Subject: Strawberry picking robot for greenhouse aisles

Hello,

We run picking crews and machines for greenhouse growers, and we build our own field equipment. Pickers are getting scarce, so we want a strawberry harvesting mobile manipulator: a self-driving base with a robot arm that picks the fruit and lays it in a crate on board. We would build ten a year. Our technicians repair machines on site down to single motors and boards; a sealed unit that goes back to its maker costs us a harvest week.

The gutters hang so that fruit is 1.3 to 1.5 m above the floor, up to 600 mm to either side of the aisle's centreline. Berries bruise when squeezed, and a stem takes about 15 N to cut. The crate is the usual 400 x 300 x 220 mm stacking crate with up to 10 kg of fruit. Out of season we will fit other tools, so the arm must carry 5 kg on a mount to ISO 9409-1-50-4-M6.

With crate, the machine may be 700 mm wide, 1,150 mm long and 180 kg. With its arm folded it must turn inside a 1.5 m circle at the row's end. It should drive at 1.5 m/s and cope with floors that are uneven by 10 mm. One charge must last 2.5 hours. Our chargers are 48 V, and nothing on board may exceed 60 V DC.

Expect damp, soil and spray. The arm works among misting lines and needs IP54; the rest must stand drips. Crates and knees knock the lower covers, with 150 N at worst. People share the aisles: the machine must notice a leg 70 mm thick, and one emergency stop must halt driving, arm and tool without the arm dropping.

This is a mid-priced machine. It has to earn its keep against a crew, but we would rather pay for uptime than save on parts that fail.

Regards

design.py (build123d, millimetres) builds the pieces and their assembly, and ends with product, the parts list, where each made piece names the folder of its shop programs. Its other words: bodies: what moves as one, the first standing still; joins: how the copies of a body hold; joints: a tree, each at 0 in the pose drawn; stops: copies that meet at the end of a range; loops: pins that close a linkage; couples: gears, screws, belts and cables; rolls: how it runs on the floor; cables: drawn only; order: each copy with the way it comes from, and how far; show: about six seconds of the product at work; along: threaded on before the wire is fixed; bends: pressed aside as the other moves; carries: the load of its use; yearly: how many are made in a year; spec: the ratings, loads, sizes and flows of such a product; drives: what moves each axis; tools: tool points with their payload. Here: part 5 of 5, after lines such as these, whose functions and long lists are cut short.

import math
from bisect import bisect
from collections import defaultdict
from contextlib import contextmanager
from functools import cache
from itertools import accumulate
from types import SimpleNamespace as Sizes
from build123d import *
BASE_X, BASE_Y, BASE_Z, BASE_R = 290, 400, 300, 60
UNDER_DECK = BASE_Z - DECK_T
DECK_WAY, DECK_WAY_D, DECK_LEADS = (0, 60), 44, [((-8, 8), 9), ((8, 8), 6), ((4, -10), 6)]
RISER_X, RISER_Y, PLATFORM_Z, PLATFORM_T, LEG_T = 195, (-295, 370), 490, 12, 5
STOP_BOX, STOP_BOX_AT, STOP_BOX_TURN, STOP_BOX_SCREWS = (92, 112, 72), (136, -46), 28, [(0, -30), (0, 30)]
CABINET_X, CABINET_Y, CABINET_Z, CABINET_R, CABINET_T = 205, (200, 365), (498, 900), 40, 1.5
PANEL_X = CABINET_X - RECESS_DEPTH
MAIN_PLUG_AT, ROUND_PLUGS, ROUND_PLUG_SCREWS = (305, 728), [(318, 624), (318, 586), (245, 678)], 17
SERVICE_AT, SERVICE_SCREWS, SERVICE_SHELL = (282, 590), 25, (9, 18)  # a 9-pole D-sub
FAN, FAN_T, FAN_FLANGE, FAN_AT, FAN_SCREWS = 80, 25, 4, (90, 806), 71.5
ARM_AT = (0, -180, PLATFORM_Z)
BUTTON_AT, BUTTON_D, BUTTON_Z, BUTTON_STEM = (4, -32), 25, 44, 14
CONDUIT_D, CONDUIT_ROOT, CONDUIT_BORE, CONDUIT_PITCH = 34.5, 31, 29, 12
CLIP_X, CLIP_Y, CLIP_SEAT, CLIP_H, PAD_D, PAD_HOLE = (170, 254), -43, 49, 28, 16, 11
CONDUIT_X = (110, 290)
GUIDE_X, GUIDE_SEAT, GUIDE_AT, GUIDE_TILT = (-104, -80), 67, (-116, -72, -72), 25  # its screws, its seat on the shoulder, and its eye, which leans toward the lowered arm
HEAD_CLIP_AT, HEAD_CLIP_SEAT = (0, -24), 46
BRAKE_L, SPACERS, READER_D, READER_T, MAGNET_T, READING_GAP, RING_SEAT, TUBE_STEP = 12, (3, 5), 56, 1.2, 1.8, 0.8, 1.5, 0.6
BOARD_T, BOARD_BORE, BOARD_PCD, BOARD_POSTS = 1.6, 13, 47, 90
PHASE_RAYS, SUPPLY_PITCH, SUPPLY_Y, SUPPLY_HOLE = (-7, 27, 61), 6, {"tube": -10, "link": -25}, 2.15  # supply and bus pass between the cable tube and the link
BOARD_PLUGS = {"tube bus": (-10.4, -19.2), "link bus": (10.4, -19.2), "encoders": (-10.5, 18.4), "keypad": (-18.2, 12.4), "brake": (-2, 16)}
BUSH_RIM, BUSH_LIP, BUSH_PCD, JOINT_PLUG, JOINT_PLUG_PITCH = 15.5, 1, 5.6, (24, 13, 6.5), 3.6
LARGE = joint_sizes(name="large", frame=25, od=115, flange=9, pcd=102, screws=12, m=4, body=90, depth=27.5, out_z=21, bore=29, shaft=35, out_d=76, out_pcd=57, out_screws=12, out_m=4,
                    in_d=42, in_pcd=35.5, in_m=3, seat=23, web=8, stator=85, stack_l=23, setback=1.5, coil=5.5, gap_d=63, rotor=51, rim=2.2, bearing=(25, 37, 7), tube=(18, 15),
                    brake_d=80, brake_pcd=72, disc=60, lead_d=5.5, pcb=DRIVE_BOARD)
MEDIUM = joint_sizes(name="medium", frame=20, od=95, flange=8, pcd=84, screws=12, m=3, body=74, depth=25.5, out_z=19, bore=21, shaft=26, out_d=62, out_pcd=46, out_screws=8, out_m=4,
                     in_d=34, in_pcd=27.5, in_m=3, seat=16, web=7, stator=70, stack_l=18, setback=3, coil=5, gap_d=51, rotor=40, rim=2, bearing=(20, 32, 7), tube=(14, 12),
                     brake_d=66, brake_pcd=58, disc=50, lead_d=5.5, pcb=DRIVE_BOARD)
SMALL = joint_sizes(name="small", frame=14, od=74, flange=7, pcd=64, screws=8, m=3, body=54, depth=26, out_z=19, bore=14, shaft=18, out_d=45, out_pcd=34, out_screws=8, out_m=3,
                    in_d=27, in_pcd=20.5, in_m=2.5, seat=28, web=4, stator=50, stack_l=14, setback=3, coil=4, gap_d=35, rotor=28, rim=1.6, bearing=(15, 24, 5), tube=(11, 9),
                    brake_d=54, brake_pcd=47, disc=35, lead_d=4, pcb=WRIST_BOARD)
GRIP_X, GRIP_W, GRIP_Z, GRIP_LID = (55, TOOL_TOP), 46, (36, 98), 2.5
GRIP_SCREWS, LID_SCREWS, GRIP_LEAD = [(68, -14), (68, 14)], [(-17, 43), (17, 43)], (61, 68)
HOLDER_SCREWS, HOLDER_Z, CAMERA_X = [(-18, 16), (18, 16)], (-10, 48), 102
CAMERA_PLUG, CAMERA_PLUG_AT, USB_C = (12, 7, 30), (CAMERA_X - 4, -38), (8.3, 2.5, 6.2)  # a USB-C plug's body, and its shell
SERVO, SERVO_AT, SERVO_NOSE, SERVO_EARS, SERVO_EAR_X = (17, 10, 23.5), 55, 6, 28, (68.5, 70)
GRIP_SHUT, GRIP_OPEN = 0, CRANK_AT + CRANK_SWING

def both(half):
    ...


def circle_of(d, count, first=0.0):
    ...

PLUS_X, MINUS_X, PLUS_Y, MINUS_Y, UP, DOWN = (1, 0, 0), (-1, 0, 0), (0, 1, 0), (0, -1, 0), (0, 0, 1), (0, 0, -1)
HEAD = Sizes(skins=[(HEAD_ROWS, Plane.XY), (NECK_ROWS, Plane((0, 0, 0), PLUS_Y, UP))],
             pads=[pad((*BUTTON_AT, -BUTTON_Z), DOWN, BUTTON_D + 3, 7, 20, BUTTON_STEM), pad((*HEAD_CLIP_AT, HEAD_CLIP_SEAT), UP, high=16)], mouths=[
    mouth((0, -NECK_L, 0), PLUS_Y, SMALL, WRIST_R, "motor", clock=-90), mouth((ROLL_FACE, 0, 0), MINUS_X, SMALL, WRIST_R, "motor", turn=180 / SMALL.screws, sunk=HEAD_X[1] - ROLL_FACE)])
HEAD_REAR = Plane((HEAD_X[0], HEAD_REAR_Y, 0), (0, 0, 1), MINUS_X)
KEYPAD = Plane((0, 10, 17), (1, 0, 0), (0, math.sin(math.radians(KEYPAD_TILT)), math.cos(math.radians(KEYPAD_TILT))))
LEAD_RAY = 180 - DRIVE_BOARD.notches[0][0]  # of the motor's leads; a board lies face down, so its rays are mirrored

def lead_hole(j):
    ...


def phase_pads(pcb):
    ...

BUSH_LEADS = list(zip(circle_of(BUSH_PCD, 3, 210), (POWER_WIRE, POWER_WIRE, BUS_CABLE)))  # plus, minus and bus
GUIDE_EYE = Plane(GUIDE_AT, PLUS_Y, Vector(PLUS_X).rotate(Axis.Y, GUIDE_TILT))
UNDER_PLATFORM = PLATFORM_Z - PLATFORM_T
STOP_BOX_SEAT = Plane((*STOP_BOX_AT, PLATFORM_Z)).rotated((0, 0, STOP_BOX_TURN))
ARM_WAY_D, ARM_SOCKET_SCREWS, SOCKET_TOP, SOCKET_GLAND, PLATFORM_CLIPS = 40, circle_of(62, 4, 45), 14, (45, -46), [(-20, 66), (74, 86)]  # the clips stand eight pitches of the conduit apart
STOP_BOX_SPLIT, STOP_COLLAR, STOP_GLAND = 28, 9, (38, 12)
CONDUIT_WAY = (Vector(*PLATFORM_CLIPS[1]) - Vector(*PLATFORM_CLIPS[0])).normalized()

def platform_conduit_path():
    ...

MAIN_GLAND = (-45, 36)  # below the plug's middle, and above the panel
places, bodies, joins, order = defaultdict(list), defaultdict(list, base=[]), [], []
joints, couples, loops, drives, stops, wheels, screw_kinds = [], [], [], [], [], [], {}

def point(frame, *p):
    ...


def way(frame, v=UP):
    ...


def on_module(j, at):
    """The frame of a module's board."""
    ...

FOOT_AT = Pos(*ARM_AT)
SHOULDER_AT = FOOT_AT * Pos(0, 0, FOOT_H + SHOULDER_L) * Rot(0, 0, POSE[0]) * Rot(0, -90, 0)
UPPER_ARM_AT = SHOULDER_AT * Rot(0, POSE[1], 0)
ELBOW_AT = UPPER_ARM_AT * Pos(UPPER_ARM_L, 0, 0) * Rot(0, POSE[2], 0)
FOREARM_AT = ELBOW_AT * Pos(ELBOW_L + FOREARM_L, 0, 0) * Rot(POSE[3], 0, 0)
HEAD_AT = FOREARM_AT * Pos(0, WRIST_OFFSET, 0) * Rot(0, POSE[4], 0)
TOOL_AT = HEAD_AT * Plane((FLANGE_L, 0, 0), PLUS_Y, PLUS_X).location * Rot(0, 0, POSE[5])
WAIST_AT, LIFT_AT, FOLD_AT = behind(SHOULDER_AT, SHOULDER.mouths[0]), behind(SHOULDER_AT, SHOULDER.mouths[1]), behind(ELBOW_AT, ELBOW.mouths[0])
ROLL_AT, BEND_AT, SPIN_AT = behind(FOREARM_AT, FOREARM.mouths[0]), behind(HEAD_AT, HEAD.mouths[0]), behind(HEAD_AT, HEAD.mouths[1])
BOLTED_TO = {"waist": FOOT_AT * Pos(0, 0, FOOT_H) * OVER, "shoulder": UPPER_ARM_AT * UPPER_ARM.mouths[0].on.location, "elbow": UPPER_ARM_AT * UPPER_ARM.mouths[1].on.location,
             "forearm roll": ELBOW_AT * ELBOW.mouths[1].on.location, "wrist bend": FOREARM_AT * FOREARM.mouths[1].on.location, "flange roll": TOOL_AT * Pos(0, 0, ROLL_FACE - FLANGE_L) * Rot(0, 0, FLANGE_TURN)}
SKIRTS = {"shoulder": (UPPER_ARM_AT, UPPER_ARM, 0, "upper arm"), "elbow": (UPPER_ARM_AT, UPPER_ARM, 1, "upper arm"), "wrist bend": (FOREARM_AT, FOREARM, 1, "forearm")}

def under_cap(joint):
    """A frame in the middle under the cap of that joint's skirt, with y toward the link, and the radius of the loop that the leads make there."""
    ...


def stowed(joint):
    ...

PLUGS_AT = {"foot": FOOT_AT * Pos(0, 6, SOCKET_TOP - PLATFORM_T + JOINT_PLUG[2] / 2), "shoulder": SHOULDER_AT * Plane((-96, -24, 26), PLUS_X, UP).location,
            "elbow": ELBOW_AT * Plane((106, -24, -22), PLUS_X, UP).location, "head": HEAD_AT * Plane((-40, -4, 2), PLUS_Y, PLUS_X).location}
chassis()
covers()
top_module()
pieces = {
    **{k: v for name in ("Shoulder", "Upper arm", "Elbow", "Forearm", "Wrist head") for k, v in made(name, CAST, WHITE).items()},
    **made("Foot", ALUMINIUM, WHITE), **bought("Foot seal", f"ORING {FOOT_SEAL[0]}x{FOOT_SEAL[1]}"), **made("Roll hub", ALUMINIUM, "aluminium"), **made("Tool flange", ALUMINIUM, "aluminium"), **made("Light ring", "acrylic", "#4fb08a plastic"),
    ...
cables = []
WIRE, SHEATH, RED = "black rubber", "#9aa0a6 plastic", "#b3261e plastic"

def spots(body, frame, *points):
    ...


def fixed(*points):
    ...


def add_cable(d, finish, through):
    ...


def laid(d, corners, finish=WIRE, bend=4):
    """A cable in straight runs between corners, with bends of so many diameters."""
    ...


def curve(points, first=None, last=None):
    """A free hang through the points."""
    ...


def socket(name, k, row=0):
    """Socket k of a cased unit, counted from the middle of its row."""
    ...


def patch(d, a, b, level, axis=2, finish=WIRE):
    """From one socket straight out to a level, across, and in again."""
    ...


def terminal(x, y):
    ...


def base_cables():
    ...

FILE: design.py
def riser_cables():
    down, tips = Vector(DOWN), [(PANEL_X + 58, y, z) for y, z in ROUND_PLUGS]
    gland = (PANEL_X + MAIN_GLAND[1], MAIN_PLUG_AT[0], MAIN_PLUG_AT[1] + MAIN_GLAND[0])
    add_cable(22, SHEATH, curve(fixed(gland, (268, 275, 610), (270, 190, 505), (254, 80, 438), (230, -40, 422), (180, -150, 426), (SOCKET_GLAND[0], ARM_AT[1], UNDER_PLATFORM + SOCKET_GLAND[1])), Vector(0.8, -0.15, -0.6), Vector(MINUS_X)))
    box, slant = STOP_BOX_SEAT.location, Vector(1, -0.2, -0.5)
    # The supply, the link for stop channels and network, and the stop station's cable. Each dips before the deck's grommet, so that water drips off.
    above = [(fixed(tips[0], (274, 294, 576), (260, 215, 500), (228, 150, 425), (160, 125, 350), (105, 110, 322), (60, 98, 345), (22, 82, 362)), slant),
             (fixed(tips[1], (266, 298, 552), (256, 227, 500), (222, 140, 412), (160, 100, 340), (110, 85, 318), (66, 76, 334), (32, 70, 348)), slant),
             (spots("base", box, (0, -STOP_BOX[1] / 2 - STOP_GLAND[1], STOP_GLAND[0])) + fixed((208, -158, 494), (244, -160, 424), (222, -150, 366), (165, -135, 349), (85, -60, 318), (45, -5, 332), (18, 30, 348)), Vector(way(box, MINUS_Y)))]
    ends = (terminal(-8, -36), socket("Safety controller", -2), socket("Safety controller", 2))
    for ((u, v), d), (hang, first), end in zip(DECK_LEADS, above, ends):
        x, y = DECK_WAY[0] + u, DECK_WAY[1] + v
        across = [(x, y - 22, 269), (end[0], end[1] + 26, 280)] * (end[1] < 0)
        add_cable(d, WIRE, curve(hang + fixed((x, y, BASE_Z + 22)), first, down) + curve(fixed((x, y, UNDER_DECK - 4), *across, end), down, down))


def cabinet_cables():
    level, inside = 346, PANEL_X - CABINET_T
    power, small = (lambda k, row=row: socket("Safety relay", k, row) for row in (-1.8, 3.3))

    def from_plug(d, y, z, end):
        laid(d, fixed((inside, y, z), (150, y, z), (125, level, z + 0.3 * (end[2] - z)), (end[0], level, end[2]), end))

    from_plug(7, *ROUND_PLUGS[0], socket("Terminal row", -2))
    from_plug(5, *ROUND_PLUGS[1], socket("Network switch", 0))
    from_plug(4, *SERVICE_AT, socket("Arm controller", 5))
    from_plug(3, ROUND_PLUGS[1][0] - 5, ROUND_PLUGS[1][1], power(-1.3))  # the stop channels
    for d, z, end in ((6, -30, power(-0.6)), (3, -15, small(-1.2)), (5, 0, socket("Arm controller", -4))):  # to the arm: motors, brakes, and logic with the bus
        from_plug(d, MAIN_PLUG_AT[0], MAIN_PLUG_AT[1] + z, end)
    y, z = ROUND_PLUGS[2]
    for d, rise, end in ((4, 4, socket("Vision computer", -3)), (3, 0, socket("Arm controller", -2)), (3, -4, small(-0.6))):  # to the tool: camera, the servo's pulse and its supply
        laid(d, fixed((inside, y, z + rise), (168, y, z + rise), (168, 338 - rise, z + 56), (end[0], 338 - rise, end[2]), end))
    for d, k, end in ((5, 2, ("Arm converter", -4)), (5, 4, ("Arm converter", 0)), (3, 1, ("Arm controller", 2)), (3, -1, ("Vision computer", 1)), (3, -4, ("Network switch", 0.3))):
        patch(d, socket("Terminal row", k), socket(*end), 334, 1)
    patch(6, socket("Terminal row", 0), power(0.1), level, 1)
    patch(3, socket("Terminal row", 3), small(0.6), level - 6, 1)  # the brakes' supply
    patch(3, socket("Arm controller", -3), small(1.2), level - 6, 1)  # the servo's
    patch(5, power(0.8), socket("Brake chopper", 0), level + 7, 1)
    patch(3, socket("Arm controller", 4), power(1.3), level, 1)
    patch(4, socket("Arm controller", 0), socket("Network switch", -0.3), level, 1)
    patch(4, socket("Vision computer", -1), socket("Network switch", 0), 330, 1)
    x, _, z = start = socket("Terminal row", -3)
    laid(4, fixed(start, (x, level + 6, z), (FAN_AT[0], level + 6, FAN_AT[1] - 60), (FAN_AT[0], level + 6, FAN_AT[1] - FAN / 2)))


MODULES = {"waist": (LARGE, WAIST_AT, "shoulder"), "shoulder": (LARGE, LIFT_AT, "shoulder"), "elbow": (MEDIUM, FOLD_AT, "elbow"),
           "forearm roll": (MEDIUM, ROLL_AT, "forearm"), "wrist bend": (SMALL, BEND_AT, "wrist"), "flange roll": (SMALL, SPIN_AT, "wrist")}
HEADER_H, OVER_BOARD = 3.6, 6.8  # above a board's face: where a lead leaves its plug, and where it runs


def on_board(joint, *points):
    """Points of that joint's board, with their height above its face."""
    j, at, body = MODULES[joint]
    return spots(body, on_module(j, at) * Pos(0, 0, BOARD_T), *points)


def to_header(joint, title, beside=0):
    x, y = BOARD_PLUGS[title]
    return on_board(joint, (x + beside, y, OVER_BOARD), (x + beside, y, HEADER_H))


def module_cables(joint):
    """The three wires of the motor, and the leads of brake and encoder, through the board's notch."""
    j, at, body = MODULES[joint]
    (ray, depth, width), r = j.pcb.notches[0], math.hypot(*lead_hole(j)[0])
    way_r, beside, over = j.pcb.d / 2 - depth + width / 2 - 1, width / 2 - 1.2, j.board - BOARD_T - OVER_BOARD
    for (u, v), pad, finish in zip(circle_of(1.16 * j.pcb.phase_wire, 3, 120), phase_pads(j.pcb), (RED, SHEATH, WIRE)):
        out = [(max(r, way_r - 1), z) for z in (j.brake, over)] if j.cooled else [(24.5, j.brake + 3), (24.5, j.reader - 2.2)]  # a wrist board is soldered from behind
        laid(j.pcb.phase_wire, spots(body, at * Rot(0, 0, LEAD_RAY), *((x + u, v, z) for x, z in [(r, j.stack[0] - j.coil), (r, j.back - 2), *out]))
             + on_board(joint, *((*pad, z) for z in ((OVER_BOARD, 0) if j.cooled else (-BOARD_T - 2.4, -BOARD_T)))), finish)
    notch_at = at * Rot(0, 0, 180 - ray)
    for x, finish in ((-0.5, RED), (0.5, WIRE)):
        laid(1, spots(body, notch_at, (way_r + x, beside, j.brake), (way_r + x, beside, over)) + to_header(joint, "brake", x), finish)
    leaves = [(27.5, -4.6, j.reader + READER_T / 2), (way_r, -beside, j.reader + READER_T / 2)] if j.cooled else [(23, -beside, j.reader), (way_r, -beside, j.reader - 2.5)]
    laid(1, spots(body, notch_at, *leaves, (way_r, -beside, over)) + to_header(joint, "encoders"))

def arm_cables():
    """Plus, minus and bus, side by side. Each pigtail runs from a board to a joint plug; it has 100 or more to twist in, and the bush keeps the twist from the solder.
    The bus's sleeve ends at each header, where its thin wires bend alone."""
    for k, (((u, v), d), finish) in enumerate(zip(BUSH_LEADS, (RED, WIRE, SHEATH))):
        s = (k - 1) * JOINT_PLUG_PITCH

        def landing(joint, side):
            if k == 2:
                return to_header(joint, f"{side} bus")
            return on_board(joint, *((both(SUPPLY_PITCH / 2)[k], SUPPLY_Y[side], z) for z in (OVER_BOARD, 0)))

        def tube(joint, beyond):
            """From that far beyond the output's face, through tube and bush, onto the board."""
            j = MODULES[joint][0]
            return on_board(joint, (u, v, j.board - BOARD_T - j.face - beyond), (u, v, OVER_BOARD + 1.4 * (k == 2))) + landing(joint, "tube")

        def by_hood(joint):
            """From the link, through the hood's slot and the board's notch."""
            j, x = MODULES[joint][0], 0.8 * s
            return on_board(joint, (x, -j.brake_d / 2 - 32, -18), (x, -j.brake_d / 2 - 8, -8.5), (x, -j.brake_d / 2 + 0.5, -4.2), (x, -30, OVER_BOARD - 3)) + landing(joint, "link")

        def from_plug(frame, body, end, *points):
            """Out of one end of a plug, and on through points in its middle plane."""
            return spots(body, frame, (end * JOINT_PLUG[0] / 2, s, 0), *((x, s + y, z) for x, y, z in points))

        def into_tube(joint):
            """From the plug under a cap, round to the axis."""
            (frame, r), (_, link, m, body), j = under_cap(joint), SKIRTS[joint], MODULES[joint][0]
            way_in = tube(joint, link.mouths[m].length - j.face + s)
            return from_plug(stowed(joint), body, -1, (-r - 1, 0, 0), (-r - 1, 0, 0.9 * r)) + way_in

        def into_link(joint):
            """From the plug under a cap, round and out by the cable way."""
            (frame, r), (_, link, m, body) = under_cap(joint), SKIRTS[joint]
            m = link.mouths[m]
            return from_plug(stowed(joint), body, 1, (r + 1, 0, 0), (r + 1, 0, r)) + spots(body, frame, (s, m.opening / 2 - 16, -0.5), (s, m.opening / 2 + 4, m.inner - 1.5 - m.length), (s, m.r + 16, m.j.floor + 7 - m.length))

        foot, shoulder, elbow, head = (PLUGS_AT[name] for name in ("foot", "shoulder", "elbow", "head"))
        runs = [
            from_plug(foot, "base", -1, (-40, 0, 0), (-40, -14, 26)) + spots("base", FOOT_AT, *((-8, s - 10, z) for z in (30, SOCKET_TOP - PLATFORM_T))),
            from_plug(foot, "base", 1, (44, 0, 0), (44, 0, 38)) + tube("waist", 25 + s),
            from_plug(shoulder, "shoulder", -1, (-30, 0, 0)) + landing("waist", "link"),
            from_plug(shoulder, "shoulder", 1, (34, 0, 0), (34, 0, -64), (-12, 0, -64), (-12, -6, -34)) + by_hood("shoulder"),
            into_tube("shoulder"),
            into_link("shoulder") + spots("upper arm", UPPER_ARM_AT, (150, 0, s), (310, 0, s)) + into_link("elbow")[::-1],
            into_tube("elbow"),
            from_plug(elbow, "elbow", -1, (-26, 0, 0)) + by_hood("elbow"),
            from_plug(elbow, "elbow", 1, (40, 0, 0), (40, 0, 44), (-6, 0, 44), (-6, 10, 22)) + tube("forearm roll", 26),
            into_link("wrist bend") + spots("forearm", FOREARM_AT, (-150, -20, s)) + landing("forearm roll", "link"),
            into_tube("wrist bend"),
            from_plug(head, "wrist", -1, (-16, 0, 0), (-21, 9, 10), (-25.5, 17, 22)) + landing("wrist bend", "link"),
            from_plug(head, "wrist", 1, (20, 0, 0), (20, 0, 8)) + landing("flange roll", "link")]
        for run in runs:
            laid(d, run, finish, 3)
    for joint in MODULES:
        module_cables(joint)
    keypad = HEAD_AT * HEAD_REAR.location * KEYPAD.location
    laid(1.5, spots("wrist", keypad, (0, 0, -1), (0, 0, -13)) + spots("wrist", HEAD_AT, (-45, -3, 14)) + to_header("flange roll", "keypad"))
    for x, finish in ((-1, RED), (1, WIRE)):
        laid(1, spots("wrist", HEAD_AT * HEAD.pads[0].on.location, (x, 0, -BUTTON_STEM), (x, 0, -BUTTON_STEM - 4)) + to_header("wrist bend", "keypad", x), finish)


def tool_cables():
    """The black conduit where it hangs free, and the two leads that run in it."""
    # Its ribs are left off where it bends between two links
    path, rise = platform_conduit_path(), Vector(way(UPPER_ARM_AT, PLUS_X))
    on_platform = [("base", path @ (k / 8), -(path % (k / 8))) for k in range(8, -1, -1)]
    foot, top = spots("upper arm", UPPER_ARM_AT, *((x, CLIP_Y, -CLIP_SEAT - CLIP_H) for x in CONDUIT_X))
    # A loop stands behind the shoulder, and pays out through the guide as the arm leans back
    lower = curve(fixed(tuple(path @ 0), (-134, 78, 550), (-167, 60, 618), (-147, -13, 666), (-105, -162, 600)) + spots("shoulder", SHOULDER_AT, (-196, -84, 0)), -CONDUIT_WAY, Vector(way(SHOULDER_AT, (0.62, -0.1, -0.78))))
    lower += curve(spots("shoulder", SHOULDER_AT, GUIDE_AT) + spots("upper arm", UPPER_ARM_AT, (35, -52, -82)) + [foot], Vector(way(SHOULDER_AT, GUIDE_EYE.z_dir)), rise)
    back, clip_at = Vector(way(HEAD_AT, MINUS_X)), (*HEAD_CLIP_AT[1:], HEAD_CLIP_SEAT + CLIP_H)
    # A bight hangs under the elbow
    bight = spots("elbow", ELBOW_AT, (54, 152, -93), (86, 171, -155), (136, 146, -190), (179, 96, -181), (198, 17, -98)) + spots("forearm", FOREARM_AT, (-210, -19, 69))
    upper = curve([top] + spots("upper arm", UPPER_ARM_AT, (384, -8, -80), (408, 80, -64)) + bight + spots("wrist", HEAD_AT, (116, -30, 98), (8, *clip_at)), rise, back)
    upper += [(*spots("wrist", HEAD_AT, (-12, *clip_at))[0], back)]
    for hang in (lower, upper):
        add_cable(CONDUIT_ROOT, "black plastic", hang)
        for (body, a, leaves), (other, b, arrives) in zip(hang, hang[1:]):
            run = Edge.make_spline([a, b], [leaves, arrives])
            count = round(run.length / CONDUIT_PITCH) * (body == other != "wrist")
            for k in range(count):
                add_cable(CONDUIT_D, "black plastic", [(body, run @ ((k + f) / count), run % ((k + f) / count)) for f in (0.3, 0.9)])
    tip = (PANEL_X + 58, *ROUND_PLUGS[2])
    to_riser = curve(fixed((262, 250, 640), (268, 232, 540), (225, 150, 410), (110, -40, 385), (92, -130, 425), (128, -148, 438)), Vector(0.3, 0, -1), -(path % 1))
    camera_lead = spots("wrist", HEAD_AT, (-52, -16, 82), (-40, 14, 82)) + spots("flange", TOOL_AT, (76, 26, -86), (95, -22, -36), (*CAMERA_PLUG_AT, HOLDER_Z[1] - CAMERA_PLUG[2] - 18), (*CAMERA_PLUG_AT, HOLDER_Z[1] - CAMERA_PLUG[2]))
    x, z = GRIP_LEAD
    servo_lead = spots("wrist", HEAD_AT, (-36, -18, 94), (-10, 6, 97)) + spots("flange", TOOL_AT, (50, 22, -50), (36, -36, -4), (44, -52, 34), (57, -44, 62), (x, -GRIP_W / 2 - 3, z), (x, -16, z), (x, -SERVO[1] / 2, z))
    for d, lead, beside, last in ((4, camera_lead, Vector(-3, -2, -3), UP), (3, servo_lead, Vector(3, 2, 3), PLUS_Y)):
        inside = [(body, at + beside, along) for body, at, along in to_riser + on_platform + lower[1:] + upper]
        add_cable(d, WIRE, [(*fixed(tip)[0], Vector(1, 0, -0.3))] + inside + curve([inside[-1][:2], *lead], last=Vector(way(TOOL_AT, last)))[1:])


base_cables()
riser_cables()
cabinet_cables()
arm_cables()
tool_cables()


def move(angles, grip, seconds):
    return {"move": {**dict(zip(BOLTED_TO, angles)), "gripper": grip}, "seconds": seconds}


AT_FRUIT, AT_STEM, OVER_CRATE, IN_CRATE = (-56, -19, -8, -7, 44, -28), (-67, -13, -16, -5, 55, -30), (-18, -6, 42, 20, 62, 40), (-22, 18, 48, 4, 88, 76)

product = {
    "name": "Strawberry harvesting mobile manipulator",
    "yearly": 10,
    "pieces": pieces,
    "bodies": dict(bodies),
    "joins": joins,
    "joints": joints,
    "stops": stops,
    "couples": couples,
    "loops": loops,
    "bends": [["Jaw pad-1", "Jaw pad-2"]],  # the sponge pads give by an eighth when shut, and by a third round a stem
    "drives": drives,
    "tools": [{"on": "Tool flange-1", "at": point(TOOL_AT, 0, 0, 0), "payload_kg": 5}],
    "rolls": {"along": [0, -1, 0], "wheels": wheels},
    "cables": cables,
    "order": order,
    "carries": [{"on": ["Crate-1"], "newtons": 100}],
    "show": [{"move": {"roll": 400}, "seconds": 1},  # drive up to the plant
             move(AT_FRUIT, GRIP_OPEN, 1),  # look at the fruit, 1.4 m up beside the aisle
             move(AT_STEM, GRIP_OPEN, 0.6),
             move(AT_STEM, GRIP_SHUT, 0.3),  # pinch and cut
             move(OVER_CRATE, GRIP_SHUT, 1.1),
             move(IN_CRATE, GRIP_SHUT, 0.7),
             move(IN_CRATE, GRIP_OPEN, 0.3),  # let it go
             move(OVER_CRATE, GRIP_OPEN, 0.5),
             move((0,) * 6, 0, 0.8)],
    "spec": {"grams": 176000,  # estimate: base with ballast 116 kg, arm 24 kg, cabinet, riser and crate 36 kg
             "volts": 48, "watts": 600, "run_hours": 2.5,
             "work": [{"drive": "gripper", "by": "motor", "out": "finger", "travel": 21, "newtons": 860, "rated": 450}]},  # N mm: to cut and hold a stem, and the servo's most
}
